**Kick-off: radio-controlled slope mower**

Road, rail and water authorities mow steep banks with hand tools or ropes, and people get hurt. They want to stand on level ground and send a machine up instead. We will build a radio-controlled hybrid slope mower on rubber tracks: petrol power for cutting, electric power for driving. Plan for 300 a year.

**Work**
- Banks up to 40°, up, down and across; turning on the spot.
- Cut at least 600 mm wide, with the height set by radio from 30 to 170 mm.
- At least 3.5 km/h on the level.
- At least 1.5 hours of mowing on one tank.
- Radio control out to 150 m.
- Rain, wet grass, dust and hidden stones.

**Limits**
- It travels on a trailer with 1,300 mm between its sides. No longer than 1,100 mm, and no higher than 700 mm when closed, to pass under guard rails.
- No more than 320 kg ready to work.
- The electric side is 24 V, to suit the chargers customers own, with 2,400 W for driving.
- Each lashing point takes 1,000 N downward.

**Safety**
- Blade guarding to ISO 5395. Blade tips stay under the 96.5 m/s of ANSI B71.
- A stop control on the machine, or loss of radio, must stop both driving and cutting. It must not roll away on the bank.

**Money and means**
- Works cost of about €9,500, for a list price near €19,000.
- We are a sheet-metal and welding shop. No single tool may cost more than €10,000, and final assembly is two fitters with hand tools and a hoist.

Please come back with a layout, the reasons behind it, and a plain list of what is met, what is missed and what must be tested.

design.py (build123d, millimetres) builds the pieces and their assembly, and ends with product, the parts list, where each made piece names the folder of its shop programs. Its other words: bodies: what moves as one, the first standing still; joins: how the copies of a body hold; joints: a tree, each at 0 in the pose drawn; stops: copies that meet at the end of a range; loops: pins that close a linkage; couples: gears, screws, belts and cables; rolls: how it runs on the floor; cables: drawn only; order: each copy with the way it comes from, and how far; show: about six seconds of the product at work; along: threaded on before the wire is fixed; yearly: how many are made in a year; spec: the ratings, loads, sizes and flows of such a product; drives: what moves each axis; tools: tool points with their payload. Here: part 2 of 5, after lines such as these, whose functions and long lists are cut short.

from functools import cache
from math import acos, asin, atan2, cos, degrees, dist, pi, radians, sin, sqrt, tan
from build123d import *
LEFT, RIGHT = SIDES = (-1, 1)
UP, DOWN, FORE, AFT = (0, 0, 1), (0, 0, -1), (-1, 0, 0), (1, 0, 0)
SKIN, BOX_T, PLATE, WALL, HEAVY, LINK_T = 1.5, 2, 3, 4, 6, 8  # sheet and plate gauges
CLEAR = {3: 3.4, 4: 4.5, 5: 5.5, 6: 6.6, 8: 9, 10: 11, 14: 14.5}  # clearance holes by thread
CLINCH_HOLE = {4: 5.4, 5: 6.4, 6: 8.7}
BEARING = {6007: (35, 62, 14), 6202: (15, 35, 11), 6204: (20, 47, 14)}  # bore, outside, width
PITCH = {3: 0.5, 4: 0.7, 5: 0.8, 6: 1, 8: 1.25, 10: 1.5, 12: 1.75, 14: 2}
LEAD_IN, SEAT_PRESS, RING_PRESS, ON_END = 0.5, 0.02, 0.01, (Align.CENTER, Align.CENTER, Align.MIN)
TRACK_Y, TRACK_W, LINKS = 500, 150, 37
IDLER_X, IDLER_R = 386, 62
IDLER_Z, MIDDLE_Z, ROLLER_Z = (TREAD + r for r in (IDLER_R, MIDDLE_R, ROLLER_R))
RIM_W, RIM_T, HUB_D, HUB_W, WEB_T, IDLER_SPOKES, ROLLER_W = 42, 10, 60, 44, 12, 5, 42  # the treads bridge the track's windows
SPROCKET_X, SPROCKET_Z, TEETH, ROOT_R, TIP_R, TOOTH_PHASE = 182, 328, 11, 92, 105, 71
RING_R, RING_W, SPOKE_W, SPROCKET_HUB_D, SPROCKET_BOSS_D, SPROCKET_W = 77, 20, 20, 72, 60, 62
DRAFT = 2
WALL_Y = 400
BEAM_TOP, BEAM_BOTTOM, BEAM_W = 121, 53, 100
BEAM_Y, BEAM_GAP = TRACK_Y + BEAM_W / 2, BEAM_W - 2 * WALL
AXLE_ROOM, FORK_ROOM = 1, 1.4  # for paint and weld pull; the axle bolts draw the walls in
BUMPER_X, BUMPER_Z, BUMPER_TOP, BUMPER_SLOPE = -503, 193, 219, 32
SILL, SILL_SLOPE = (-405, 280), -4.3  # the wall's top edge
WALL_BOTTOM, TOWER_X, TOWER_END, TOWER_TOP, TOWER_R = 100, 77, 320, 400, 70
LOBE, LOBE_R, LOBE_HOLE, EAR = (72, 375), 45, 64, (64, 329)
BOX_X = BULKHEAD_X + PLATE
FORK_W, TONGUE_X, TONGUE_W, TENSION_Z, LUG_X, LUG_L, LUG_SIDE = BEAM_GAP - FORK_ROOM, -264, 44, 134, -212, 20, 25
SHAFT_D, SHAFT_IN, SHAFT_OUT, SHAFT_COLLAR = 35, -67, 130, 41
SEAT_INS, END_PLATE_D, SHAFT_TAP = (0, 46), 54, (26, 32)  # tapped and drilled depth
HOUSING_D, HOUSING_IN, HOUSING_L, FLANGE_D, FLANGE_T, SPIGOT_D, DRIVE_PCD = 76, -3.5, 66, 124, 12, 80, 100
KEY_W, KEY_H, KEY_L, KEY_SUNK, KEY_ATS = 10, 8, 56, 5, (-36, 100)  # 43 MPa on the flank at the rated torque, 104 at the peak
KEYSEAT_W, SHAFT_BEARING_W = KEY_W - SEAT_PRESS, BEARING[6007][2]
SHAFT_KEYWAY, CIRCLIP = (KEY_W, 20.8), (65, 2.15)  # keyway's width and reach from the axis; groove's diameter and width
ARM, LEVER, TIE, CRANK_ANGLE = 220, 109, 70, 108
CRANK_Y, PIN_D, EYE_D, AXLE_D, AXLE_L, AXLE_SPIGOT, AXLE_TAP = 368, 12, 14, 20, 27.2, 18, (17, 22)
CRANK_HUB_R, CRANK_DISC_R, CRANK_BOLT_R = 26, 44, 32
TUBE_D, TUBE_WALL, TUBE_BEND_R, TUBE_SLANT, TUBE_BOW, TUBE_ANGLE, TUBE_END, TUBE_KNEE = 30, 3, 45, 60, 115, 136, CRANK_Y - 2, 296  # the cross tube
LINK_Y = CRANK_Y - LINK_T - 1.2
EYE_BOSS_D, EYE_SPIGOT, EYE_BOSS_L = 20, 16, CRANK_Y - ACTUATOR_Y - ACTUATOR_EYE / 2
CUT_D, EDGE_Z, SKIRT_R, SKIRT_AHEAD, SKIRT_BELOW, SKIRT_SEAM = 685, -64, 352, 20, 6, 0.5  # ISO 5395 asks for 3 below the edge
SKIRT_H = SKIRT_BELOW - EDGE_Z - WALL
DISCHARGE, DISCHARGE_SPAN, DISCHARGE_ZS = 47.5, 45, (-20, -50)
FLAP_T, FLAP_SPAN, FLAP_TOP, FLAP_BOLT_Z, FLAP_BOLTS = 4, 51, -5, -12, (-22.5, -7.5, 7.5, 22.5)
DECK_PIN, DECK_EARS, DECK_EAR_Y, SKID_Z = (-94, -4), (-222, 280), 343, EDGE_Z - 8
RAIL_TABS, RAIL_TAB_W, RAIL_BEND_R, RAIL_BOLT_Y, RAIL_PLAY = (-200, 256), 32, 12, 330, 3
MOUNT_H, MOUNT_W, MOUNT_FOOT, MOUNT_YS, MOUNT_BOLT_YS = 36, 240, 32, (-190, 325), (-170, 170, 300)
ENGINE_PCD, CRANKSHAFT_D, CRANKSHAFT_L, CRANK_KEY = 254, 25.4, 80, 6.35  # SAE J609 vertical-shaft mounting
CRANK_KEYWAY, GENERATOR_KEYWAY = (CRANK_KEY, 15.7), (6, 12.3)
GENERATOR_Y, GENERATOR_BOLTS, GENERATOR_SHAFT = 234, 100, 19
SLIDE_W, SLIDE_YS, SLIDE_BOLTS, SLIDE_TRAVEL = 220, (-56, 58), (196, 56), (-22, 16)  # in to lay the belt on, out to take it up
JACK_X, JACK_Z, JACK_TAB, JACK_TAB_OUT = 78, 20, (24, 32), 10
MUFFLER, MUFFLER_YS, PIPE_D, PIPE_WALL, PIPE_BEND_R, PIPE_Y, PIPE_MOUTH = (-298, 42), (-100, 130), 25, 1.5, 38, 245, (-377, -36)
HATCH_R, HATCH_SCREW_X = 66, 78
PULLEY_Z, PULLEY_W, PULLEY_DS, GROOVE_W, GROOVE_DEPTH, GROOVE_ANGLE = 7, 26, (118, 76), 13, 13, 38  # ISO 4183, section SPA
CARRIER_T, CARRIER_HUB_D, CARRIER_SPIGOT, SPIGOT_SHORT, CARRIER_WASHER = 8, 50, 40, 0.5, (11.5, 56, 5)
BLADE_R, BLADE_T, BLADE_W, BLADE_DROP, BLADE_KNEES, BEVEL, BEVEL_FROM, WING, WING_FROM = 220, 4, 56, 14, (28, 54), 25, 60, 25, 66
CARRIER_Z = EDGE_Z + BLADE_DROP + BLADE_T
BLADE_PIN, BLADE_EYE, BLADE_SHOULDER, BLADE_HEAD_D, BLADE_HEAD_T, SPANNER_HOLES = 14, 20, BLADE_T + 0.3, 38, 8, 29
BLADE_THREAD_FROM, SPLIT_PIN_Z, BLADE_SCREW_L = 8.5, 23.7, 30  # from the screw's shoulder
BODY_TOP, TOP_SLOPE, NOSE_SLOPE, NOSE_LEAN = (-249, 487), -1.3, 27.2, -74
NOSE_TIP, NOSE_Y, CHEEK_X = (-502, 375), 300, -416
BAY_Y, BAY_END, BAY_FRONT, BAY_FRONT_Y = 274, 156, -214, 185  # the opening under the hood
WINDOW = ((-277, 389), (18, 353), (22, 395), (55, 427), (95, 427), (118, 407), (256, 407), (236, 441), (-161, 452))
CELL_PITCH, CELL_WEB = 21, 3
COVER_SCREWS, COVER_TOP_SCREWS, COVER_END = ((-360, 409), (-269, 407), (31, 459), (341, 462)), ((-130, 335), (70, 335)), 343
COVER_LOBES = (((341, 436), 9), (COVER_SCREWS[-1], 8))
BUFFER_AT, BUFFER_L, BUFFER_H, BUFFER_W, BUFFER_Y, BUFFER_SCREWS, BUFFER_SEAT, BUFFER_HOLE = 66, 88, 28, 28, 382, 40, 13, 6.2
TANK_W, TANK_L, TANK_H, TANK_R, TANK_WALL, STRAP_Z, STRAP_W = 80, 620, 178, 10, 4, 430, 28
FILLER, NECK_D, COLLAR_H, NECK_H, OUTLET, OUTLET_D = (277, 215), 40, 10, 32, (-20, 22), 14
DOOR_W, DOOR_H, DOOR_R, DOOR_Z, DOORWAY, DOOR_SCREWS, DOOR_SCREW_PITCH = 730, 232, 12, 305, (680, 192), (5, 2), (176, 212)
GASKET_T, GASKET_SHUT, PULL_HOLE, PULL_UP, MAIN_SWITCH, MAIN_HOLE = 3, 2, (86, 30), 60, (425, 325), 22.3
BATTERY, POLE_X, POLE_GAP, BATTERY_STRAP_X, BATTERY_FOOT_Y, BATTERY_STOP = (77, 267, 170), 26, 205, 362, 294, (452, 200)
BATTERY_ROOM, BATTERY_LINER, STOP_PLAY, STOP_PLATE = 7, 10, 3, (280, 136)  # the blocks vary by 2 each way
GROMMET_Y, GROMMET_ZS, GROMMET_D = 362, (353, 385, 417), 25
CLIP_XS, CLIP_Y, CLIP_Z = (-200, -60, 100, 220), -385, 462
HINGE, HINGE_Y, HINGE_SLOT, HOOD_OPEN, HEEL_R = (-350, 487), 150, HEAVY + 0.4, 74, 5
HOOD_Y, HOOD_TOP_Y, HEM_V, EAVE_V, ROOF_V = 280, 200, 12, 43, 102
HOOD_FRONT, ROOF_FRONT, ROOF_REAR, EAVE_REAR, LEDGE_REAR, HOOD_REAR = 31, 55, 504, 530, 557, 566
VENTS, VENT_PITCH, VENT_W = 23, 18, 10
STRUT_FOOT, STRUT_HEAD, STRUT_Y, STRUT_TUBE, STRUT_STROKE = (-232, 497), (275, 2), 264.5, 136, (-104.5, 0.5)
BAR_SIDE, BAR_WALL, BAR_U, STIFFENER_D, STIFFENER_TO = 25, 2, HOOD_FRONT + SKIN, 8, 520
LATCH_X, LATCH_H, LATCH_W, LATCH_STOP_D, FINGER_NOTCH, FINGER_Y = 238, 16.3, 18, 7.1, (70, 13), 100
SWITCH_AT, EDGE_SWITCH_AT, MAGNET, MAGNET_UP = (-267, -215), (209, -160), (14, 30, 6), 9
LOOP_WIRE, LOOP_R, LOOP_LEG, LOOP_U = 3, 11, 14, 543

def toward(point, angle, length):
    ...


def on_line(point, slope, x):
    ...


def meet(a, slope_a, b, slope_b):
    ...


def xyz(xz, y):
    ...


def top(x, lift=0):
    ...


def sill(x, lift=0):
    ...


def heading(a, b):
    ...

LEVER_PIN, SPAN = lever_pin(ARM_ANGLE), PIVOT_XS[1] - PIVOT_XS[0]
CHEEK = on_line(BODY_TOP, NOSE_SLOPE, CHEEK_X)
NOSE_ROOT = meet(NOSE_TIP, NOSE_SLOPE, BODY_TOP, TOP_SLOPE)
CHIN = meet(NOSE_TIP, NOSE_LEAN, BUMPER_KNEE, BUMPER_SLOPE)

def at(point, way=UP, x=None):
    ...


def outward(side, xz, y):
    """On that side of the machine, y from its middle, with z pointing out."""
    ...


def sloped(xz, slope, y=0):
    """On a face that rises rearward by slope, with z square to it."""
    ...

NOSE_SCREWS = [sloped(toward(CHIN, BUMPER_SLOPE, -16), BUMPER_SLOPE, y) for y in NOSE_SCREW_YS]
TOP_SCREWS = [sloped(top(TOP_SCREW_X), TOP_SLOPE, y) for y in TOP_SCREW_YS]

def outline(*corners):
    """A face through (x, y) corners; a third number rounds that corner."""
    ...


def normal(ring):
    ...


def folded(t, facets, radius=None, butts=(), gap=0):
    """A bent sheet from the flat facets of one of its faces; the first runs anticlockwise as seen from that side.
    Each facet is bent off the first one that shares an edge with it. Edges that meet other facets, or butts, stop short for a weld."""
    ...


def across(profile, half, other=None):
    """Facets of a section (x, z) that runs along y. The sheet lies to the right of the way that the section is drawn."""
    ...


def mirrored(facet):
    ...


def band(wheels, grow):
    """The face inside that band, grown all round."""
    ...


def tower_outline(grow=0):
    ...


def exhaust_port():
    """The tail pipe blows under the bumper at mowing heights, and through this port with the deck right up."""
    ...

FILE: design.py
def axle_bush(number, hub, reach, bolt):
    """Half an axle: two meet in the wheel's middle, and their collars bear on the inner rings."""
    seat = (BEARING[number][0] + RING_PRESS) / 2
    collar = BEARING[number][0] / 2 + 2.5
    with BuildPart() as bush:
        with BuildSketch(Plane.XZ):
            Polygon((CLEAR[bolt] / 2, 0), (seat, 0), (seat, hub / 2), (collar, hub / 2), (collar, reach), (CLEAR[bolt] / 2, reach), align=None)
        revolve(axis=Axis.Z)
        ends = bush.edges().filter_by(GeomType.CIRCLE).group_by(Axis.Z)
        chamfer([end.sort_by(SortBy.RADIUS)[-1] for end in (ends[0], ends[-1])], LEAD_IN)
    return bush.part


def make_idler_bush():
    return axle_bush(6204, HUB_W, (BEAM_GAP - AXLE_ROOM) / 2, 14)


def make_fork_bush():
    return axle_bush(6204, HUB_W, (FORK_W - AXLE_ROOM / 2) / 2 - HEAVY, 14)


def make_roller_bush():
    return axle_bush(6202, ROLLER_W, (BEAM_GAP - AXLE_ROOM) / 2, 10)


def make_tension_fork():
    """Slides under the beam's top; its tongue stands up through it. The origin is the idler's centre."""
    y, z, front, back, tongue = FORK_W / 2, BEAM_TOP - WALL - IDLER_Z - 0.8, IDLER_R + 4, 100, TONGUE_X + IDLER_X - HEAVY
    w, drop = TONGUE_W / 2, 2 * HEAVY + 1
    cheek = [(front, -y, z), (back, -y, z), (back, -y, -5), (40, -y, -20), (-20, -y, -20), (-20, -y, z - drop), (front, -y, z - drop)]
    with BuildPart() as fork:
        add(folded(HEAVY, [[(front, -y, z), (back, -y, z), (back, -w, z), (tongue, -w, z), (tongue, w, z), (back, w, z), (back, y, z), (front, y, z)], cheek, mirrored(cheek),
                           [(tongue, -w, z), (tongue, w, z), (tongue, w, z + 28), (tongue, -w, z + 28)]]))
        fillet(fork.edges().filter_by(Axis.Y).group_by(Axis.X)[0], 12)
        with Locations(Rot(90, 0, 0)):
            Hole(CLEAR[14] / 2)
    return fork.part


def sprocket_casting(stock=0):
    with BuildPart() as sprocket:
        with BuildSketch() as star:
            Circle(ROOT_R)
            with PolarLocations(0, TEETH, TOOTH_PHASE):
                add(outline((ROOT_R - 3, -13), (TIP_R, -7.5, 3), (TIP_R, 7.5, 3), (ROOT_R - 3, 13)))
            with BuildSketch(mode=Mode.SUBTRACT) as windows:
                Circle(RING_R)
                Circle(SPROCKET_HUB_D / 2, mode=Mode.SUBTRACT)
                with PolarLocations(RING_R / 2, 4, 47):
                    Rectangle(RING_R + 2, SPOKE_W, mode=Mode.SUBTRACT)
                fillet(windows.vertices(), 5)
        extrude(amount=RING_W / 2, both=True, taper=DRAFT)
        with BuildSketch():
            Circle(SPROCKET_BOSS_D / 2)
        extrude(amount=SPROCKET_W / 2 + stock, both=True, taper=DRAFT)
        fillet([e for e in sprocket.edges().filter_by(GeomType.CIRCLE) if abs(e.radius - SPROCKET_BOSS_D / 2) < 1 and abs(abs(e.center().Z) - RING_W / 2) < 0.01], 3)
    return sprocket.part


def keyed_bore(d, key, to, z0, z1):
    """A chamfered bore with a keyway toward +x."""
    with BuildPart() as bore:
        with BuildSketch(Plane.XZ):
            Polygon((0, z0), (d / 2 + LEAD_IN, z0), (d / 2, z0 + LEAD_IN), (d / 2, z1 - LEAD_IN), (d / 2 + LEAD_IN, z1), (0, z1), align=None)
        revolve(axis=Axis.Z)
        with Locations((0, 0, z0)):
            Box(to, key, z1 - z0, align=(Align.MIN, Align.CENTER, Align.MIN))
    return bore.part


def make_sprocket():
    with BuildPart() as sprocket:
        add(sprocket_casting())
        add(keyed_bore(SHAFT_D, *SHAFT_KEYWAY, -SPROCKET_W / 2, SPROCKET_W / 2), mode=Mode.SUBTRACT)
    return sprocket.part


def make_drive_shaft():
    """Its inner end sits in the gearbox's hollow output."""
    wide, slip, seat = SHAFT_BEARING_W, SHAFT_D / 2 - 0.025, (SHAFT_D + RING_PRESS) / 2
    inner, outer = SEAT_INS
    with BuildPart() as shaft:
        with BuildSketch(Plane.XZ):
            Polygon((0, SHAFT_IN), (slip, SHAFT_IN), (slip, inner - 1), (seat, inner), (seat, inner + wide), (SHAFT_COLLAR / 2, inner + wide), (SHAFT_COLLAR / 2, outer), (seat, outer),
                    (seat, outer + wide), (slip, outer + wide + 1), (slip, SHAFT_OUT), (0, SHAFT_OUT), align=None)
        revolve(axis=Axis.Z)
        ends = shaft.edges().filter_by(GeomType.CIRCLE).group_by(Axis.Z)
        chamfer(ends[0] + ends[-1], 1)
        with BuildSketch(Plane.YZ.offset(SHAFT_D / 2 - KEY_SUNK)):  # DIN 6885 keyseats
            with Locations([(0, z) for z in KEY_ATS]):
                SlotOverall(KEY_L, KEYSEAT_W, rotation=90)
        extrude(amount=KEY_H, mode=Mode.SUBTRACT)
        with Locations((0, 0, SHAFT_OUT)):
            add(tapped(10, *SHAFT_TAP), mode=Mode.SUBTRACT)
    return shaft.part


def tapped(d, deep, drilled):
    """A blind tapped hole going down from z = 0."""
    core = (d - PITCH[d]) / 2
    with BuildPart() as hole:
        with BuildSketch(Plane.XZ):
            Polygon((0, 0), (d / 2, 0), (d / 2, -deep), (core, -deep), (core, -drilled), (0, -drilled - core * tan(radians(20))), align=None)
        revolve(axis=Axis.Z)
    return hole.part


def make_bearing_housing():
    """Carries the track's pull, so that the gearbox takes only torque. It reaches through both plates, and the gearbox's spigot sits in its bearing bore."""
    _, outside, wide = BEARING[6007]
    (inner, outer), r, face = SEAT_INS, (outside - SEAT_PRESS) / 2, HEAVY + FLANGE_T
    with BuildPart() as housing:
        with BuildSketch(Plane.XZ):
            add(outline((r + LEAD_IN, HOUSING_IN), (SPIGOT_D / 2 - LEAD_IN, HOUSING_IN), (SPIGOT_D / 2, HOUSING_IN + LEAD_IN), (SPIGOT_D / 2, HEAVY), (FLANGE_D / 2, HEAVY), (FLANGE_D / 2, face - 1), (FLANGE_D / 2 - 1, face),
                        (HOUSING_D / 2 + 3, face), (HOUSING_D / 2, face + 3), (HOUSING_D / 2, HOUSING_L - 1), (HOUSING_D / 2 - 1, HOUSING_L), (r + LEAD_IN, HOUSING_L), (r, HOUSING_L - LEAD_IN),
                        (r, outer), (r - 3, outer), (r - 3, inner + wide), (r, inner + wide), (r, HOUSING_IN + LEAD_IN)))
        revolve(axis=Axis.Z)
        with Locations((0, 0, outer + wide)):  # DIN 472 groove
            Cylinder(CIRCLIP[0] / 2, CIRCLIP[1], align=ON_END, mode=Mode.SUBTRACT)
        with PolarLocations(DRIVE_PCD / 2, 4):
            Hole(CLEAR[10] / 2)
    return housing.part


def sleeve(bore, outside, length):
    with BuildPart() as ring:
        with BuildSketch():
            Circle(outside / 2)
            Circle(bore / 2, mode=Mode.SUBTRACT)
        extrude(amount=length)
    return ring.part


def make_sprocket_spacer():
    return sleeve(SHAFT_D + 0.2, 42, TRACK_Y - WALL_Y - SPROCKET_W / 2 - SEAT_INS[1] - SHAFT_BEARING_W)


def make_sprocket_plate():
    return sleeve(CLEAR[10], END_PLATE_D, HEAVY)


# ---------------------------------------------------------------- Deck lift

CRANK_BOLTS = [toward((0, 0), TUBE_ANGLE + a, CRANK_BOLT_R) for a in (-60, 60, 180)]


def make_lift_crank():
    """Bell crank: the long arm carries the deck, the lever takes tie rod and actuator, the disc the cross tube's flange."""
    tip, lever = (ARM, 0), toward((0, 0), CRANK_ANGLE, LEVER)
    with BuildPart() as crank:
        with BuildSketch(Plane.XZ):
            Circle(CRANK_DISC_R)
            for end in (tip, lever):
                add(band([((0, 0), CRANK_HUB_R), (end, 15)], 0))
            for spots, d in (([(0, 0)], AXLE_SPIGOT + 0.2), ([lever], EYE_SPIGOT + 0.2), ([tip, toward((0, 0), CRANK_ANGLE, TIE), *CRANK_BOLTS], 10)):
                with Locations(spots):
                    Circle(d / 2, mode=Mode.SUBTRACT)
        extrude(amount=LINK_T / 2, both=True)
    return crank.part


def bent_tube(d, wall, radius, *corners):
    with BuildPart() as tube:
        with BuildLine() as path:
            FilletPolyline(*corners, radius=radius)
        with BuildSketch(Plane(corners[0], z_dir=Vector(corners[1]) - corners[0])):
            Circle(d / 2)
            Circle(d / 2 - wall, mode=Mode.SUBTRACT)
        sweep(path=path.wire())
    return tube.part


TUBE_HALF = [(0, TUBE_END), (0, TUBE_KNEE), (TUBE_BOW, TUBE_KNEE - TUBE_BOW / tan(radians(TUBE_SLANT)))]
TUBE_PATH = [*((x, -y, 0) for x, y in TUBE_HALF), *((x, y, 0) for x, y in TUBE_HALF[::-1])]


def make_cross_tube():
    """Makes the two front cranks turn as one; it bows toward +x, round the muffler."""
    return bent_tube(TUBE_D, TUBE_WALL, TUBE_BEND_R, *TUBE_PATH)


def make_tube_flange():
    """Welded on in a jig, to the width measured between the cranks."""
    with BuildPart() as flange:
        with BuildSketch(Plane.XZ):
            Circle(CRANK_DISC_R)
            Circle(TUBE_D / 2 + 0.15, mode=Mode.SUBTRACT)
            with Locations(CRANK_BOLTS):
                Circle(CLEAR[10] / 2, mode=Mode.SUBTRACT)
        extrude(amount=LINK_T / 2, both=True)
    return flange.part


def make_crank_axle():
    """Its spigot ends below the crank's inner face, where it is plug-welded."""
    r = AXLE_D / 2 - 0.025
    with BuildPart() as axle:
        with BuildSketch(Plane.XZ):
            Polygon((0, 2 - LINK_T), (AXLE_SPIGOT / 2, 2 - LINK_T), (AXLE_SPIGOT / 2, 0), (r, 0), (r, AXLE_L), (0, AXLE_L), align=None)
        revolve(axis=Axis.Z)
        ends = axle.edges().filter_by(GeomType.CIRCLE).group_by(Axis.Z)
        chamfer(ends[0] + ends[-1], 1)
        with Locations((0, 0, AXLE_L)):
            add(tapped(10, *AXLE_TAP), mode=Mode.SUBTRACT)
    return axle.part


def make_tie_rod():
    with BuildPart() as rod:
        with BuildSketch(Plane.XZ):
            SlotCenterToCenter(SPAN, 18)
            with GridLocations(SPAN, 0, 2, 1):
                Circle(13)
                Circle(EYE_D / 2, mode=Mode.SUBTRACT)
        extrude(amount=LINK_T / 2, both=True)
    return rod.part


def make_actuator_boss():
    """Welded into lever or bracket; the actuator's pin screws into it."""
    with BuildPart() as boss:
        with BuildSketch(Plane.XZ):
            Polygon((10 / 2, -LINK_T), (EYE_SPIGOT / 2 - LEAD_IN, -LINK_T), (EYE_SPIGOT / 2, LEAD_IN - LINK_T), (EYE_SPIGOT / 2, 0), (EYE_BOSS_D / 2, 0), (EYE_BOSS_D / 2, EYE_BOSS_L), (10 / 2, EYE_BOSS_L), align=None)
        revolve(axis=Axis.Z)
    return boss.part


# ---------------------------------------------------------------- Deck and cutter

MOUNT_BOLTS = [(s * (MOUNT_W + MOUNT_FOOT + 4) / 2, y) for s in SIDES for y in MOUNT_BOLT_YS]
ENGINE_BOLTS = [toward((0, 0), a, ENGINE_PCD / 2) for a in range(45, 360, 90)]
GENERATOR_BOLT_AT = [(s * GENERATOR_BOLTS / 2, 0) for s in SIDES]
SLIDE_BOLT_AT = [(a * SLIDE_BOLTS[0] / 2, b * SLIDE_BOLTS[1] / 2) for a in SIDES for b in SIDES]
RAIL_BOLTS = [(x, s * RAIL_BOLT_Y) for s in SIDES for x in RAIL_TABS]
JACK_Y = MOUNT_YS[1] + JACK_TAB_OUT
HATCH_SCREWS = [(s * HATCH_SCREW_X, k * GENERATOR_Y / 2) for s in SIDES for k in range(3)]


def deck_plan(r):
    """The cutter's circle, drawn out forward so that the grass can stand up again before it is cut."""
    return band([((-SKIRT_AHEAD, 0), r), ((0, 0), r)], 0)


def make_deck_top():
    """Belt and pulleys are reached through its hatch. The slots in its ears take up the welded chassis' width."""
    front, rear = DECK_EARS
    with BuildPart() as plate:
        with BuildSketch():
            add(deck_plan(SKIRT_R + 1))
            add(outline((front, -DECK_EAR_Y, 10), (rear, -DECK_EAR_Y, 10), (rear, DECK_EAR_Y, 10), (front, DECK_EAR_Y, 10)))
            SlotCenterPoint((0, GENERATOR_Y / 2), (0, 0), 2 * HATCH_R, mode=Mode.SUBTRACT)
            with Locations(RAIL_BOLTS):
                SlotCenterToCenter(2 * RAIL_PLAY, CLEAR[10], rotation=90, mode=Mode.SUBTRACT)
            for spots, d in ((MOUNT_BOLTS, CLEAR[8]), (HATCH_SCREWS, CLINCH_HOLE[6])):
                with Locations(spots):
                    Circle(d / 2, mode=Mode.SUBTRACT)
        extrude(amount=-WALL)
    return plate.part


def make_belt_cover():
    with BuildPart() as cover:
        with BuildSketch():
            SlotCenterPoint((0, GENERATOR_Y / 2), (0, 0), 2 * HATCH_SCREW_X + 22)
            Circle(CARRIER_HUB_D / 2 + 3, mode=Mode.SUBTRACT)
            with Locations(HATCH_SCREWS):
                Circle(CLEAR[6] / 2, mode=Mode.SUBTRACT)
        extrude(amount=-PLATE)
    return cover.part


def flap_bolts(r, middle=0):
    """On that radius of the skirt, pointing out."""
    return [Rot(0, 0, middle + a) * at((r, 0, FLAP_BOLT_Z), AFT) for a in FLAP_BOLTS]


def make_deck_skirt():
    """Rolled from one strip, with its seam at the right. It is closed all round in the blades' plane; clippings leave under it and by two windows."""
    high, low = DISCHARGE_ZS
    with BuildPart() as skirt:
        with BuildSketch(Plane.XY.offset(-WALL)):
            add(deck_plan(SKIRT_R))
            add(deck_plan(SKIRT_R - PLATE), mode=Mode.SUBTRACT)
            with Locations((-SKIRT_AHEAD / 2, SKIRT_R)):
                Rectangle(SKIRT_SEAM, 4 * PLATE, mode=Mode.SUBTRACT)
        extrude(amount=-SKIRT_H)
        for s in SIDES:
            with BuildSketch(Plane.XZ.rotated((0, 0, s * DISCHARGE - DISCHARGE_SPAN / 2))):
                with Locations((SKIRT_R, (high + low) / 2)):
                    Rectangle(4 * PLATE, high - low)
            revolve(axis=Axis.Z, revolution_arc=DISCHARGE_SPAN, mode=Mode.SUBTRACT)
            with Locations(flap_bolts(SKIRT_R, s * DISCHARGE)):
                Hole(CLEAR[6] / 2, 2 * PLATE)
    return skirt.part


def make_discharge_flap():
    """Hangs over a window: the clippings push it open, and it turns them and any stone to the ground."""
    bottom = EDGE_Z - SKIRT_BELOW
    with BuildPart() as flap:
        with BuildSketch(Plane.XZ.rotated((0, 0, -FLAP_SPAN / 2))):
            with Locations((SKIRT_R + FLAP_T / 2, (FLAP_TOP + bottom) / 2)):
                Rectangle(FLAP_T, FLAP_TOP - bottom)
        revolve(axis=Axis.Z, revolution_arc=FLAP_SPAN)
        with Locations(flap_bolts(SKIRT_R + FLAP_T)):
            Hole(CLEAR[6] / 2, 2 * FLAP_T)
    return flap.part


def make_left_deck_rail():
    """Hangs in the cranks by its eyes; the deck is bolted up to its tabs. Its lower edge is a skid, the deck's lowest part."""
    (front, z), y, edge, half = DECK_PIN, -LINK_Y - LINK_T, -RAIL_BEND_R - 2, RAIL_TAB_W / 2
    rear, nose = front + SPAN, RAIL_TABS[0] - half
    tab = lambda x: [(x + half, edge), (x + half, LINK_T), (x - half, LINK_T), (x - half, edge)]
    eye = lambda x: [(x + 14, edge), (x + 14, z + 14), (x - 14, z + 14), (x - 14, edge)]
    web = [(nose, SKID_Z + 30), (nose + 50, SKID_Z), (rear - 36, SKID_Z), (rear + 14, SKID_Z + 30), *eye(rear)[1:], *tab(RAIL_TABS[1]), *eye(front), *tab(RAIL_TABS[0])[:3]]
    tabs = [[(x + a, b, LINK_T) for a, b in ((half, y), (-half, y), (-half, 14 - RAIL_BOLT_Y), (half, 14 - RAIL_BOLT_Y))] for x in RAIL_TABS]
    with BuildPart() as rail:
        add(folded(LINK_T, [[xyz(p, y) for p in web], *tabs], radius=RAIL_BEND_R))
        fillet(rail.edges().filter_by(Axis.Y).group_by(Axis.Z)[-1], 13)
        fillet(rail.edges().filter_by(Axis.Y).group_by(Axis.Z)[0], 60)
        with Locations([outward(LEFT, (x, z), -y) for x in (front, rear)]):
            Hole(EYE_D / 2, LINK_T)
        with Locations([(x, -RAIL_BOLT_Y, LINK_T) for x in RAIL_TABS]):
            Hole(10 / 2, LINK_T)
    return rail.part


def make_right_deck_rail():
    return mirror(make_left_deck_rail(), Plane.XZ)


def jack_tab(edge, face, z):
    """For the jack screw: the corners that it adds to a plate's far edge, and its upturned facet."""
    wide, high = JACK_TAB
    xs = (JACK_X + wide / 2, JACK_X - wide / 2)
    root = [(x, face, z) for x in xs]
    return [(xs[0], edge, z), *root, (xs[1], edge, z)], [*root, *((x, face, z + high) for x in xs[::-1])]


def make_engine_mount():
    """A hat section: the engine and the generator's slide stand on it, the belt runs inside it."""
    half, foot, (inward_by, outward_by) = MOUNT_W / 2, MOUNT_W / 2 + MOUNT_FOOT, SLIDE_TRAVEL
    facets = across([(-foot, WALL), (-half, WALL), (-half, MOUNT_H), (half, MOUNT_H), (half, WALL), (foot, WALL)], *MOUNT_YS)
    corners, tab = jack_tab(MOUNT_YS[1], JACK_Y - WALL, MOUNT_H)
    facets[2][3:3] = corners
    with BuildPart() as mount:
        add(folded(WALL, [*facets, tab]))
        with BuildSketch():
            Circle(32)
            for spots, d in ((ENGINE_BOLTS, CLEAR[10]), (MOUNT_BOLTS, CLEAR[8]), ([(x, GENERATOR_Y + y) for x, y in SLIDE_BOLT_AT], CLINCH_HOLE[6])):
                with Locations(spots):
                    Circle(d / 2)
            with Locations((0, GENERATOR_Y + (inward_by + outward_by) / 2)):  # lets the pulley through, and the generator's bolts slide
                RectangleRounded(GENERATOR_BOLTS + 24, PULLEY_DS[1] + 6 + outward_by - inward_by, 20)
        extrude(amount=MOUNT_H, mode=Mode.SUBTRACT)
        with Locations(at((JACK_X, JACK_Y, MOUNT_H + JACK_Z), (0, 1, 0))):
            Hole(CLEAR[6] / 2, WALL)
    return mount.part


def make_generator_slide():
    """About the generator's axis. The jack screw draws it out to tension the belt, and four bolts clamp it, all from above."""
    half, (near, far), (inward_by, outward_by) = SLIDE_W / 2, SLIDE_YS, SLIDE_TRAVEL
    corners, tab = jack_tab(far, far + JACK_TAB_OUT, 0)
    with BuildPart() as slide:
        add(folded(WALL, [[(-half, near, 0), (half, near, 0), (half, far, 0), *corners, (-half, far, 0)][::-1], tab]))
        with BuildSketch():
            Circle(18)
            with Locations(GENERATOR_BOLT_AT):
                Circle(CLEAR[8] / 2)
            with Locations([(x, y - (inward_by + outward_by) / 2) for x, y in SLIDE_BOLT_AT]):
                SlotCenterToCenter(outward_by - inward_by, CLEAR[6], rotation=90)
        extrude(amount=WALL, mode=Mode.SUBTRACT)
        with Locations(at((JACK_X, far + JACK_TAB_OUT, JACK_Z), (0, 1, 0))):
            Hole(6 / 2, WALL)
    return slide.part


PIPE_TOP = (MUFFLER[0], MOUNT_H + MUFFLER[1])
PIPE_PATH = [xyz(PIPE_TOP, MUFFLER_YS[1]), *(xyz(p, PIPE_Y) for p in (PIPE_TOP, (MUFFLER[0], PIPE_MOUTH[1]), PIPE_MOUTH))]


def make_tail_pipe():
    """From the muffler's end down beside the skirt, and out forward."""
    return bent_tube(PIPE_D, PIPE_WALL, PIPE_BEND_R, *PIPE_PATH)


def pulley(d, bore, keyway):
    floor = GROOVE_W / 2 - GROOVE_DEPTH * tan(radians(GROOVE_ANGLE / 2))
    with BuildPart() as wheel:
        with BuildSketch(Plane.XZ):
            rim = [(d / 2 - GROOVE_DEPTH, floor), (d / 2, GROOVE_W / 2), (d / 2, 9.5), (d / 2 - 0.5, 10), (23, 10), (20, PULLEY_W / 2), (0, PULLEY_W / 2)]
            Polygon(*rim, *((r, -z) for r, z in rim[::-1]), align=None)
        revolve(axis=Axis.Z)
        add(keyed_bore(bore, *keyway, -PULLEY_W / 2, PULLEY_W / 2), mode=Mode.SUBTRACT)
    return wheel.part


def make_engine_pulley():
    return pulley(PULLEY_DS[0], CRANKSHAFT_D, CRANK_KEYWAY)


def make_generator_pulley():
    return pulley(PULLEY_DS[1], GENERATOR_SHAFT, GENERATOR_KEYWAY)


def make_carrier_hub():
    """Its spigot ends short of the carrier's underside, so that the crankshaft's bolt clamps the carrier itself."""
    length = PULLEY_Z - CARRIER_Z
    with BuildPart() as hub:
        with BuildSketch(Plane.XZ):
            Polygon((0, SPIGOT_SHORT), (CARRIER_SPIGOT / 2 - 1, SPIGOT_SHORT), (CARRIER_SPIGOT / 2, SPIGOT_SHORT + 1), (CARRIER_SPIGOT / 2, CARRIER_T), (CARRIER_HUB_D / 2, CARRIER_T),
                    (CARRIER_HUB_D / 2, length - 1), (CARRIER_HUB_D / 2 - 1, length), (0, length), align=None)
        revolve(axis=Axis.Z)
        add(keyed_bore(CRANKSHAFT_D, *CRANK_KEYWAY, SPIGOT_SHORT, length), mode=Mode.SUBTRACT)
    return hub.part


def make_blade_carrier():
    with BuildPart() as carrier:
        with BuildSketch():
            for s in SIDES:
                add(band([((0, 0), 60), ((s * BLADE_R, 0), 30)], 0))
            Circle(CARRIER_SPIGOT / 2 + 0.1, mode=Mode.SUBTRACT)
            with GridLocations(2 * BLADE_R, 0, 2, 1):
                Circle(BLADE_PIN / 2, mode=Mode.SUBTRACT)
        extrude(amount=CARRIER_T)
    return carrier.part


def blade_blank():
    """About its pivot, pointing to +x, and cranked down so that the edge runs below the screws' heads and the wing swings clear under the carrier.
    It turns clockwise from above: the edge leads at -y, the lift wing trails."""
    w, (knee, heel), root_z = BLADE_W / 2, BLADE_KNEES, BLADE_DROP + BLADE_T
    tip = sqrt((CUT_D / 2) ** 2 - w * w) - BLADE_R
    wing = toward((w + 6, BLADE_T), WING, 26)
    root = [(WING_FROM, w + 6, BLADE_T), (tip - 4, w + 6, BLADE_T)]
    with BuildPart() as blade:
        add(folded(BLADE_T, [[(x, y, BLADE_T) for x, y in ((heel, -w), (tip, -w), (tip, w - 12), (tip - 4, w - 6), (tip - 4, w + 6), (WING_FROM, w + 6), (WING_FROM, w), (heel, w))],
                             [*root, (tip - 4, *toward(root[0][1:], WING, 5)), (tip - 15, *wing), (WING_FROM, *wing)], *across([(heel, BLADE_T), (knee, root_z), (-w, root_z)], w)], radius=10))
        fillet(blade.edges().filter_by(Axis.Z).group_by(Axis.X)[0], w - 2)
        Hole(BLADE_EYE / 2)
    return blade.part


def make_blade():
    with BuildPart() as blade:
        add(blade_blank())
        with BuildSketch(Plane.YZ.offset(BEVEL_FROM)):
            Polygon((-BLADE_W / 2, 0), (-BLADE_W / 2 + BLADE_T / tan(radians(BEVEL)), BLADE_T), (-BLADE_W / 2, BLADE_T), align=None)
        extrude(amount=CUT_D / 2, mode=Mode.SUBTRACT)
    return blade.part


def make_blade_screw():
    """Stepped: the nut draws its shoulder, at z = 0, against the carrier, and the blade swings free on the step. The thread begins above the carrier."""
    r, step, head = BLADE_PIN / 2, BLADE_EYE / 2 - 0.1, BLADE_HEAD_D / 2
    seat, bottom = -BLADE_SHOULDER, -BLADE_SHOULDER - BLADE_HEAD_T
    with BuildPart() as screw:
        with BuildSketch(Plane.XZ):
            Polygon((0, bottom), (head - 2, bottom), (head, bottom + 2), (head, seat), (step, seat), (step, 0), (r - 0.03, 0), (r - 0.03, BLADE_SCREW_L - 1.5), (r - 1.5, BLADE_SCREW_L), (0, BLADE_SCREW_L), align=None)
        revolve(axis=Axis.Z)
        with Locations(at((0, 0, SPLIT_PIN_Z), AFT)):
            Hole(3.2 / 2)
        with Locations((0, 0, seat)), GridLocations(0, SPANNER_HOLES, 1, 2):  # for a pin spanner
            Hole(4 / 2, BLADE_HEAD_T)
    return screw.part


# ---------------------------------------------------------------- Body

NOSE_TOP = [xyz(NOSE_TIP, -NOSE_Y), xyz(NOSE_ROOT, -NOSE_Y), xyz(NOSE_ROOT, NOSE_Y), xyz(NOSE_TIP, NOSE_Y)]
SHOULDER = [xyz(NOSE_TIP, -NOSE_Y), xyz(CHEEK, -WALL_Y), xyz(BODY_TOP, -WALL_Y), xyz(NOSE_ROOT, -NOSE_Y)]
CHIN_LIP = [toward(p, BUMPER_SLOPE + 90, SKIN) for p in (CHIN, toward(CHIN, BUMPER_SLOPE, -27))]
CHIN_LIP[0] = meet(NOSE_TIP, NOSE_LEAN, CHIN_LIP[1], BUMPER_SLOPE)
NOSE_FRONT, NOSE_LIP = across([NOSE_TIP, *CHIN_LIP], NOSE_Y)
GRILLE = [xyz(CHEEK, -WALL_Y), xyz(NOSE_TIP, -NOSE_Y), xyz(toward(CHIN, NOSE_LEAN, -5), -NOSE_Y), xyz(meet(CHEEK, NOSE_LEAN, sill(0, 22), SILL_SLOPE), -WALL_Y)]
FLANK_TOE = meet(CHEEK, NOSE_LEAN, sill(0, 20), SILL_SLOPE)

FLANK = [xyz(p, -WALL_Y) for p in (CHEEK, FLANK_TOE, sill(TOWER_X - 1, 20), (TOWER_X - 1, TOWER_TOP + 1), (BOX_X, TOWER_TOP + 1), top(BOX_X), BODY_TOP)]


def make_nose():
    crown, brow = ([xyz(NOSE_TIP, 2 - NOSE_Y), *(xyz(toward(NOSE_TIP, slope, 4), y) for y in (2 - NOSE_Y, -NOSE_Y))] for slope in (NOSE_SLOPE, NOSE_LEAN))  # reliefs at the tip's corners
    shoulder = [crown[2], Vector(SHOULDER[0]) + (Vector(SHOULDER[1]) - SHOULDER[0]).normalized() * 4, *SHOULDER[1:]]
    with BuildPart() as nose:
        add(folded(SKIN, [[*crown, *NOSE_TOP[1:3], *mirrored(crown)[::-1]], shoulder, mirrored(shoulder), [*brow, *NOSE_FRONT[1:3], *mirrored(brow)[::-1]], NOSE_LIP]))
        with Locations(NOSE_SCREWS):
            Hole(CLEAR[6] / 2, SKIN + 1)
        with Locations([at(facet[2], normal([Vector(p) for p in facet])) for facet in (SHOULDER, mirrored(SHOULDER))]):  # corner reliefs, filled by the weld
            Hole(4, 2 * SKIN)
        with BuildSketch(Plane(sloped(toward(NOSE_TIP, NOSE_LEAN, 62), NOSE_LEAN + 180))):  # the muffler's cooling air
            with GridLocations(0, 16, 1, 25):
                SlotOverall(76, 8)
        extrude(amount=-SKIN, mode=Mode.SUBTRACT)
        add(exhaust_port(), mode=Mode.SUBTRACT)
    return nose.part


def make_left_nose_grille():
    a, b, c, d = (Vector(p) for p in GRILLE)
    plane = Plane((a + b + c + d) / 4, x_dir=b - c, z_dir=normal([a, b, c, d]))
    with BuildPart() as grille:
        add(folded(SKIN, [GRILLE], butts=[SHOULDER, NOSE_FRONT, FLANK]))
        with BuildSketch(plane):
            with GridLocations(0, 11.5, 1, 9):
                RectangleRounded(76, 7, 1)
        extrude(amount=-SKIN, mode=Mode.SUBTRACT)
    return grille.part


def make_right_nose_grille():
    return mirror(make_left_nose_grille(), Plane.XZ)


def honeycomb():
    window, cell = outline(*WINDOW), (CELL_PITCH - CELL_WEB) / 2
    hexagon = outline(*(toward((0, 0), a, cell / cos(pi / 6)) for a in range(30, 360, 60)))
    cells = [window & hexagon.moved(Pos(WINDOW[0][0] + (i + j % 2 / 2) * CELL_PITCH, 441 - j * CELL_PITCH * cos(pi / 6))) for i in range(27) for j in range(6)]
    return [f for c in cells if c for f in c.faces() if f.area > 0.2 * hexagon.area]


@cache
def make_left_side_panel():
    """Its lower edge is a V-bead over the wall; its top flange is the deck beside the hood."""
    lug = HINGE[0] + STRUT_HEAD[0]
    deck = [(BOX_X, WALL_Y), (BOX_X, BAY_Y), (lug + 24, BAY_Y), (lug + 24, HOOD_Y + 6), (lug - 24, HOOD_Y + 6), (lug - 24, BAY_Y),
            (BAY_FRONT, BAY_Y), (BAY_FRONT, BAY_FRONT_Y), (NOSE_ROOT[0], BAY_FRONT_Y), (NOSE_ROOT[0], NOSE_Y), (BODY_TOP[0], WALL_Y)]
    bead = [[xyz(toward(p[::2], SILL_SLOPE - 90, drop), inset_y - WALL_Y) for p in FLANK[1:3]] for drop, inset_y in ((0, 0), (9, 9), (18, 0))]
    with BuildPart() as panel:
        add(folded(SKIN, [FLANK, [xyz(top(x), -y) for x, y in deck], *(a + b[::-1] for a, b in zip(bead, bead[1:]))], butts=[SHOULDER, NOSE_TOP]))
        with BuildSketch(Plane.XZ.offset(WALL_Y)):  # a tab behind the cover's upper lobe
            centre, r = COVER_LOBES[1]
            SlotCenterPoint((BOX_X, centre[1]), centre, 2 * r)
        extrude(amount=-SKIN)
        with BuildSketch(Plane.XZ.offset(WALL_Y)):
            add(honeycomb())
            with Locations(*COVER_SCREWS):
                Circle(CLINCH_HOLE[5] / 2)
            with Locations(EAR):
                Circle(CLINCH_HOLE[6] / 2)
        extrude(amount=-SKIN, mode=Mode.SUBTRACT)
        for places, d in ((TOP_SCREWS[:1], CLEAR[6]), (COVER_TOP_AT[:2], CLINCH_HOLE[5]), (SWITCH_SCREWS, CLINCH_HOLE[5]), ([SWITCH], 10)):
            with Locations(places):
                Hole(d / 2, SKIN + 1)
    return panel.part


def make_right_side_panel():
    return mirror(make_left_side_panel(), Plane.XZ)


COVER_TOP_AT = [sloped(top(x), TOP_SLOPE, s * y) for s in SIDES for x, y in COVER_TOP_SCREWS]
SWITCH, EDGE_SWITCH = (sloped(top(x), TOP_SLOPE, y) for x, y in (SWITCH_AT, EDGE_SWITCH_AT))
SWITCH_SCREWS = [SWITCH * Pos(0, s * 17) for s in SIDES]
LATCH = sloped(top(LATCH_X), TOP_SLOPE)
LATCH_STOP = LATCH * Pos((LATCH_W + LATCH_STOP_D) / 2, -(LATCH_W + LATCH_STOP_D) / 2)


def make_rear_deck():
    with BuildPart() as deck:
        with BuildSketch(Plane(sloped(top(0), TOP_SLOPE))):
            add(outline((BAY_END, -BAY_Y), (BOX_X, -BAY_Y), (BOX_X, BAY_Y), (BAY_END, BAY_Y)))
            with Locations(FILLER):
                Circle(NECK_D / 2 + 3, mode=Mode.SUBTRACT)
        extrude(amount=-SKIN)
        for places, d in (([*TOP_SCREWS[1:3], LATCH], CLEAR[6]), ([LATCH_STOP], LATCH_STOP_D), ([EDGE_SWITCH], 12.5)):
            with Locations(places):
                Hole(d / 2, SKIN + 1)
    return deck.part


def make_left_cover():
    y, brow = -WALL_Y - SKIN, meet(BODY_TOP, NOSE_SLOPE, top(0, SKIN), TOP_SLOPE)
    side = (CHEEK, (35, 345), (305, 345), (305, 270), (COVER_END - 8, 270), (COVER_END, 335), top(COVER_END, SKIN), brow)
    flange = ((COVER_END, y), (COVER_END, y + 30), (130, y + 30), (100, y + 95), (brow[0] + 10, y + 95), (brow[0], y + 10), (brow[0], y))
    with BuildPart() as cover:
        add(folded(SKIN, [[xyz(p, y) for p in side], [xyz(top(x, SKIN), v) for x, v in flange]], radius=2 * SKIN))
        with BuildSketch(Plane.XZ.offset(-y)):
            for centre, r in COVER_LOBES:
                with Locations(centre):
                    Circle(r)
        extrude(amount=-SKIN)
        with BuildSketch(Plane.XZ.offset(-y)):
            add(outline(*WINDOW))
            add(tower_outline(1))
            with Locations(*COVER_SCREWS):
                Circle(CLEAR[5] / 2)
        extrude(amount=-SKIN, mode=Mode.SUBTRACT)
        with Locations(COVER_TOP_AT[:2]):
            Hole(CLEAR[5] / 2, SKIN + 1)
    return cover.part


def make_right_cover():
    return mirror(make_left_cover(), Plane.XZ)


def buffer_moulding():
    with BuildPart() as block:
        with BuildSketch(Plane.XZ):
            with Locations((0, BUFFER_H / 2)):
                SlotOverall(BUFFER_L, BUFFER_H)
        extrude(amount=BUFFER_W / 2, both=True)
        fillet(block.edges().filter_by(lambda e: abs(e.center().Y) > 1), 3)
        for s in SIDES:
            with BuildSketch(Plane.XZ.offset(s * BUFFER_W / 2)):
                with Locations([(x, BUFFER_H / 2 + (5 if k % 2 else -5)) for k, x in enumerate(range(-30, 31, 10))]):
                    SlotOverall(10, 5)
            extrude(amount=-s * 6, mode=Mode.SUBTRACT)
    return block.part


def make_front_buffer():
    with BuildPart() as block:
        add(buffer_moulding())
        with Locations((0, 0, BUFFER_H)), GridLocations(BUFFER_SCREWS, 0, 2, 1):
            CounterBoreHole(BUFFER_HOLE / 2, 5.5, BUFFER_H - BUFFER_SEAT)
    return block.part


# ---------------------------------------------------------------- Hood

ROOF = [(ROOF_FRONT, -HOOD_TOP_Y, ROOF_V), (ROOF_REAR, -HOOD_TOP_Y, ROOF_V), (ROOF_REAR, HOOD_TOP_Y, ROOF_V), (ROOF_FRONT, HOOD_TOP_Y, ROOF_V)]
EAVE = [(HOOD_FRONT, -HOOD_Y, EAVE_V), (EAVE_REAR, -HOOD_Y, EAVE_V), ROOF[1], ROOF[0]]
HEM = [EAVE[1], EAVE[0], (HOOD_FRONT, -HOOD_Y, HEM_V), (HOOD_REAR, -HOOD_Y, HEM_V), (LEDGE_REAR, -HOOD_Y, EAVE_V - SKIN), (EAVE_REAR, -HOOD_Y, EAVE_V - SKIN)]
HOOD_FACETS = [ROOF, EAVE, mirrored(EAVE), HEM, mirrored(HEM)]
HOOD_LIP = sloped((HOOD_REAR, HEM_V), heading((LEDGE_REAR, EAVE_V), (HOOD_REAR, HEM_V)))


def make_hood():
    with BuildPart() as hood:
        add(folded(SKIN, HOOD_FACETS))
        with BuildSketch(Plane.XY.offset(ROOF_V)):  # the engine's air intake
            with Locations(((ROOF_FRONT + ROOF_REAR) / 2, 0)), GridLocations(22, 44, 17, 8):
                SlotOverall(34, 10, rotation=90)
        extrude(amount=-SKIN, mode=Mode.SUBTRACT)
        for s in SIDES:
            with BuildSketch(Plane((0, s * HOOD_Y, EAVE_V), x_dir=(-s, 0, 0), z_dir=(0, s * (ROOF_V - EAVE_V), HOOD_Y - HOOD_TOP_Y))):
                with Locations([(-s * (76 + k * VENT_PITCH), 0) for k in range(VENTS)]):
                    add(outline((0, 12), (-s * VENT_W, 12), (-s * (VENT_W + 15), 67), (-s * 15, 67)))
            extrude(amount=-SKIN, mode=Mode.SUBTRACT)
    return hood.part


def make_hood_front():
    with BuildPart() as front:
        add(folded(SKIN, [[ROOF[0], ROOF[3], *mirrored(EAVE[:1]), EAVE[0]], *across([(HOOD_FRONT, HEM_V), (HOOD_FRONT, EAVE_V)], HOOD_Y)], butts=HOOD_FACETS))
        with BuildSketch(Plane.YZ.offset(HOOD_FRONT)):  # the hinge arms reach through to the cross bar; the slots' inner edges locate them
            with Locations([(s * (HINGE_Y + HINGE_SLOT / 2), HEM_V) for s in SIDES]):
                Rectangle(HINGE_SLOT, 2 * BAR_SIDE)
        extrude(amount=SKIN, mode=Mode.SUBTRACT)
    return front.part


def make_hood_bar():
    """Square tube from hem to hem: it takes the struts' push to the hinge arms."""
    with BuildPart() as bar:
        with BuildSketch(Plane.XZ):
            RectangleRounded(BAR_SIDE, BAR_SIDE, 2 * BAR_WALL)
            RectangleRounded(BAR_SIDE - 2 * BAR_WALL, BAR_SIDE - 2 * BAR_WALL, BAR_WALL, mode=Mode.SUBTRACT)
        extrude(amount=HOOD_Y - SKIN, both=True)
    return bar.part


def make_hood_stiffener():
    with BuildPart() as rod:
        with BuildSketch(Plane.YZ):
            Circle(STIFFENER_D / 2)
        extrude(amount=STIFFENER_TO - BAR_U - BAR_SIDE)
    return rod.part


def make_hood_rear():
    with BuildPart() as rear:
        add(folded(SKIN, [[ROOF[2], ROOF[1], EAVE[1], *mirrored(EAVE[1:2])], *across([(EAVE_REAR, EAVE_V), (LEDGE_REAR, EAVE_V), (HOOD_REAR, HEM_V)], HOOD_Y)], butts=HOOD_FACETS))
        with BuildSketch(Plane(HOOD_LIP)):
            with Locations((-9.5, 0)):  # the latch's slot
                RectangleRounded(6.5, 70, 1)
            with GridLocations(0, 2 * FINGER_Y, 1, 2):  # notches for the fingers
                RectangleRounded(2 * FINGER_NOTCH[1], FINGER_NOTCH[0], 8)
        extrude(amount=-SKIN, mode=Mode.SUBTRACT)
    return rear.part


def make_hinge_arm():
    """Cradles the cross bar. Its heel meets the nose when the hood is fully open."""
    end, crest = BAR_U + BAR_SIDE, HEM_V + BAR_SIDE
    above_nose = (HINGE[1] - on_line(NOSE_TIP, NOSE_SLOPE, HINGE[0])[1]) * cos(radians(NOSE_SLOPE))
    heel = (above_nose - HEEL_R) / sin(radians(HOOD_OPEN - NOSE_SLOPE))
    with BuildPart() as arm:
        with BuildSketch(Plane.XZ):
            add(band([((-heel, 0), HEEL_R), ((0, 0), 19)], 0))
            Polygon(toward((0, 0), 135, 18), toward((0, 0), -45, 18), (end, HEM_V - 8), (end, HEM_V), (BAR_U, HEM_V), (BAR_U, crest), (HOOD_FRONT - 10, crest), align=None)
            Circle(8.1 / 2, mode=Mode.SUBTRACT)
        extrude(amount=HEAVY / 2, both=True)
    return arm.part


def make_hinge_bracket():
    foot = [tuple(a - b for a, b in zip(on_line(NOSE_TIP, NOSE_SLOPE, x), HINGE)) for x in (HINGE[0] - 8, HINGE[0] + 52)]
    with BuildPart() as bracket:
        with BuildSketch(Plane.XZ):
            Circle(13)
            Polygon(toward((0, 0), 185, 13), *foot, (foot[1][0] - 4, 2), toward((0, 0), 78, 13), align=None)
            Circle(6 / 2, mode=Mode.SUBTRACT)
        extrude(amount=HEAVY / 2, both=True)
    return bracket.part


def strut_lug(height):
    with BuildPart() as lug:
        with BuildSketch(Plane.XZ):
            Circle(9)
            Polygon(toward((0, 0), 160, 9), (-15, -height), (15, -height), toward((0, 0), 20, 9), align=None)
            Circle(6 / 2, mode=Mode.SUBTRACT)
        extrude(amount=HEAVY / 2, both=True)
    return lug.part


def make_deck_lug():
    return strut_lug((STRUT_FOOT[1] - top(STRUT_FOOT[0])[1]) * cos(radians(TOP_SLOPE)))


def make_hood_lug():
    return strut_lug(30)


def make_hood_loop():
    with BuildPart() as loop:
        with BuildLine() as wire:
            Line((LOOP_LEG, LOOP_R), (0, LOOP_R))
            ThreePointArc((0, LOOP_R), (-LOOP_R, 0), (0, -LOOP_R))
            Line((0, -LOOP_R), (LOOP_LEG, -LOOP_R))
        with BuildSketch(Plane((LOOP_LEG, LOOP_R, 0), z_dir=FORE)):
            Circle(LOOP_WIRE / 2)
        sweep(path=wire.wire())
    return loop.part


def make_latch():
    """A turn button: its tongue swings into the hood's slot. The tongue meets the stop when it is open, the tail when it is shut.."""
    with BuildPart() as latch:
        with BuildSketch():
            with Locations((0, -9)):
                RectangleRounded(LATCH_W, 54, 4)
            Circle(8.2 / 2, mode=Mode.SUBTRACT)
        extrude(amount=PLATE)
    return latch.part


def make_latch_post():
    return sleeve(8.2, 18, LATCH_H)


# ---------------------------------------------------------------- Standard parts

ACROSS_FLATS = {5: 8, 6: 10, 8: 13, 10: 16, 11.11: 15.9, 12: 18, 14: 21, 22: 27}
HEX_HEAD = {6: 4, 8: 5.3, 10: 6.4, 11.11: 7, 12: 7.5, 14: 8.8}
SOCKET = {3: 2, 4: 2.5, 5: 3, 6: 4, 8: 5, 10: 6}
BUTTON_HEAD = {3: (5.7, 1.65), 4: (7.6, 2.2), 5: (9.5, 2.75), 6: (10.5, 3.3), 8: (14, 4.4), 10: (17.5, 5.5)}
CAP_HEAD = {8: 13, 10: 16}
SHOULDER_SCREW = {6: (5, 9.5, 10, 4.5), 8: (6, 11, 13, 5.5), 12: (10, 16, 18, 9)}  # thread, its length, head's diameter and height
STRUT_PIN, STRUT_PIN_THREAD, STRUT_PIN_HEAD, STRUT_PIN_SLOT = (8, 16), (6, 9), (13, 3.1), (1.6, 1.5)  # DIN 923
LOCK_NUT = {5: 6.2, 6: 7, 8: 9.2, 10: 11.4, 14: 17}
WASHER = {6: (6.4, 12, 1.6), 8: (8.4, 16, 1.6), 10: (10.5, 20, 2), 14: (15, 28, 2.5)}
HANGING = (Align.CENTER, Align.CENTER, Align.MAX)


def revolved(*profile):
    with BuildPart() as part:
        with BuildSketch(Plane.XZ):
            add(outline(*profile))
        revolve(axis=Axis.Z)
    return part.part


def hexagon(d, height, bore=0):
    flats = ACROSS_FLATS[d] / 2
    with BuildPart() as head:
        with BuildSketch():
            RegularPolygon(flats, 6, major_radius=False)
        extrude(amount=height)
        add(revolved((bore / 2, 0), (1.2 * flats, 0), (1.2 * flats, height - 0.14 * flats), (0.96 * flats, height), (bore / 2, height)), mode=Mode.INTERSECT)
    return head.part


def socketed(body, key, top_z, deep):
    with BuildPart() as screw:
        add(body)
        with BuildSketch(Plane.XY.offset(top_z)):
            RegularPolygon(key / 2, 6, major_radius=False)
        extrude(amount=-deep, mode=Mode.SUBTRACT)
    return screw.part


@cache
def hex_bolt(d, length):
    with BuildPart() as bolt:
        add(hexagon(d, HEX_HEAD[d]))
        Cylinder(d / 2, length, align=HANGING)
    return bolt.part


@cache
def cap_screw(d, length):
    return socketed(revolved((0, -length), (d / 2, -length), (d / 2, 0), (CAP_HEAD[d] / 2, 0), (CAP_HEAD[d] / 2, d, 0.1 * d), (0, d)), SOCKET[d] * 1.3, d, d / 2)


@cache
def button_screw(d, length):
    wide, high = BUTTON_HEAD[d]
    return socketed(revolved((0, -length), (d / 2, -length), (d / 2, 0), (wide / 2, 0), (wide / 2, 0.2 * high), (0.36 * wide, 0.75 * high, high), (0.2 * wide, high), (0, high)), SOCKET[d], high, 0.6 * high)


@cache
def shoulder_screw(d, length):
    """ISO 7379; the origin is the shoulder that bears on the work."""
    thread, tail, wide, high = SHOULDER_SCREW[d]
    r = d / 2 - 0.02
    return socketed(revolved((0, -tail), (thread / 2, -tail), (thread / 2, 0), (r, 0), (r, length), (wide / 2, length), (wide / 2, length + high, 0.6), (0, length + high)), SOCKET[thread], length + high, high / 2)


def make_strut_pin():
    """A shoulder screw with a low head, which the hood's hem passes as it shuts; the origin is the shoulder that bears on the lug."""
    (d, length), (size, tail), (wide, high), (slot, deep) = STRUT_PIN, STRUT_PIN_THREAD, STRUT_PIN_HEAD, STRUT_PIN_SLOT
    r = d / 2 - 0.02
    with BuildPart() as pin:
        add(revolved((0, -tail), (size / 2, -tail), (size / 2, 0), (r, 0), (r, length), (wide / 2, length), (wide / 2, length + high, 0.6), (0, length + high)))
        with BuildSketch(Plane.XY.offset(length + high)):
            Rectangle(wide, slot)
        extrude(amount=-deep, mode=Mode.SUBTRACT)
    return pin.part


@cache
def nut(d, height):
    return hexagon(d, height, d)


@cache
def washer(bore, outside, thick):
    return sleeve(bore, outside, thick)


@cache
def clinch_nut(d):
    wide, high = {4: (7.9, 2), 5: (8.7, 2), 6: (11, 4)}[d]
    return revolved((d / 2, -0.9), (CLINCH_HOLE[d] / 2, -0.9), (CLINCH_HOLE[d] / 2, 0), (wide / 2, 0), (wide / 2, high), (d / 2, high))


@cache
def bearing_ring(number, outer):
    bore, outside, wide = BEARING[number]
    split = bore + 0.32 * (outside - bore)
    return sleeve(split + 0.4, outside, wide) if outer else sleeve(bore, split, wide)


@cache
def flanged_bush(bore, outside, flange, thick, length):
    return revolved((bore / 2, -thick), (flange / 2, -thick), (flange / 2, 0), (outside / 2, 0), (outside / 2, length), (bore / 2, length))


@cache
def key(width, height, length):
    """Lies along z with its underside on x = 0."""
    with BuildPart() as bar:
        with BuildSketch(Plane.YZ):
            SlotOverall(length, width, rotation=90)
        extrude(amount=height)
    return bar.part


def make_circlip():
    with BuildPart() as clip:
        add(sleeve(CIRCLIP[0] - 10, CIRCLIP[0], 2))
        with Locations((CIRCLIP[0] / 2 - 2.5, 0)):
            Box(12, 8, 6, mode=Mode.SUBTRACT)
    return clip.part


def push_plug(hole, deep, rim):
    r = hole / 2 + 0.15
    return revolved((0, 0), (r - 1.5, 0), (r - 1.5, -deep), (r, -deep), (r, 0), (r + rim, 0), (r + rim, 2, 1), (0, 2))


def make_door_gasket():
    with BuildPart() as gasket:
        with BuildSketch():
            RectangleRounded(DOOR_W - 2, DOOR_H - 2, DOOR_R)
            RectangleRounded(*DOORWAY, 15, mode=Mode.SUBTRACT)
            with GridLocations(*DOOR_SCREW_PITCH, *DOOR_SCREWS):
                Circle(CLEAR[6] / 2, mode=Mode.SUBTRACT)
        extrude(amount=GASKET_T)
    return gasket.part


def make_battery_liner():
    """Drawn at its free thickness inside the strap."""
    half, high, low = BATTERY[1] + BATTERY_ROOM, BATTERY[2] + BATTERY_ROOM, 20
    side = [(half, low), (half, high, BOX_T)], [(half - BATTERY_LINER, high - BATTERY_LINER), (half - BATTERY_LINER, low)]
    other = lambda corners: [(-c[0], *c[1:]) for c in corners[::-1]]
    with BuildPart() as liner:
        with BuildSketch(Plane.XZ):
            add(outline(*side[0], *other(side[0]), *other(side[1]), *side[1]))
        extrude(amount=STRAP_W / 2, both=True)
    return liner.part


def make_grommet():
    r = GROMMET_D / 2
    return revolved((9.5, 2), (r + 2.5, 2, 1), (r + 2.5, 0), (r, 0), (r, -PLATE), (r + 1.5, -PLATE), (r, -PLATE - 2), (9.5, -PLATE - 2))


def make_cable_clip():
    reach = WALL_Y - SKIN + CLIP_Y
    with BuildPart() as clip:
        Box(16, 16, 2, align=ON_END)
        Box(6, 9, reach + 4.5, align=ON_END)
        with Locations(at((0, 0, reach), AFT)):
            Hole(4.6 / 2)
    return clip.part


def make_slotted_nut():
    with BuildPart() as castle:
        add(nut(14, 16))
        with Locations((0, 0, 11)), PolarLocations(0, 3):
            Box(30, 3.5, 6, align=ON_END, mode=Mode.SUBTRACT)
    return castle.part


def make_split_pin():
    """Doubled wire with its eye at +x and its legs opened."""
    half = [(-15.5, 6), (-11.6, 0.75), (11.6, 0.75), (14, 2.6), (17.5, 2.6)]
    with BuildPart() as pin:
        with BuildLine() as wire:
            FilletPolyline(*half, *((x, -y) for x, y in half[::-1]), radius=1.6)
        with BuildSketch(Plane(wire.wire() @ 0, z_dir=wire.wire() % 0)):
            Circle(0.7)
        sweep(path=wire.wire())
    return pin.part


def curtain_chain(links):
    """Long links, 4 x 32, hanging from the rod at the origin; drawn as one solid."""
    with BuildPart() as link:
        with BuildSketch(Plane.XZ, mode=Mode.PRIVATE) as path:
            SlotCenterToCenter(24, 12, rotation=90)
        with BuildSketch(Plane.XY):
            with Locations((6, 0)):
                Circle(2)
        sweep(path=path.sketch.wire())
    with BuildPart() as chain:
        with Locations([Pos(0, 0, -13 - 32.6 * k) * Rot(0, 0, 90 * k) for k in range(links)]):
            add(link.part)
    return chain.part
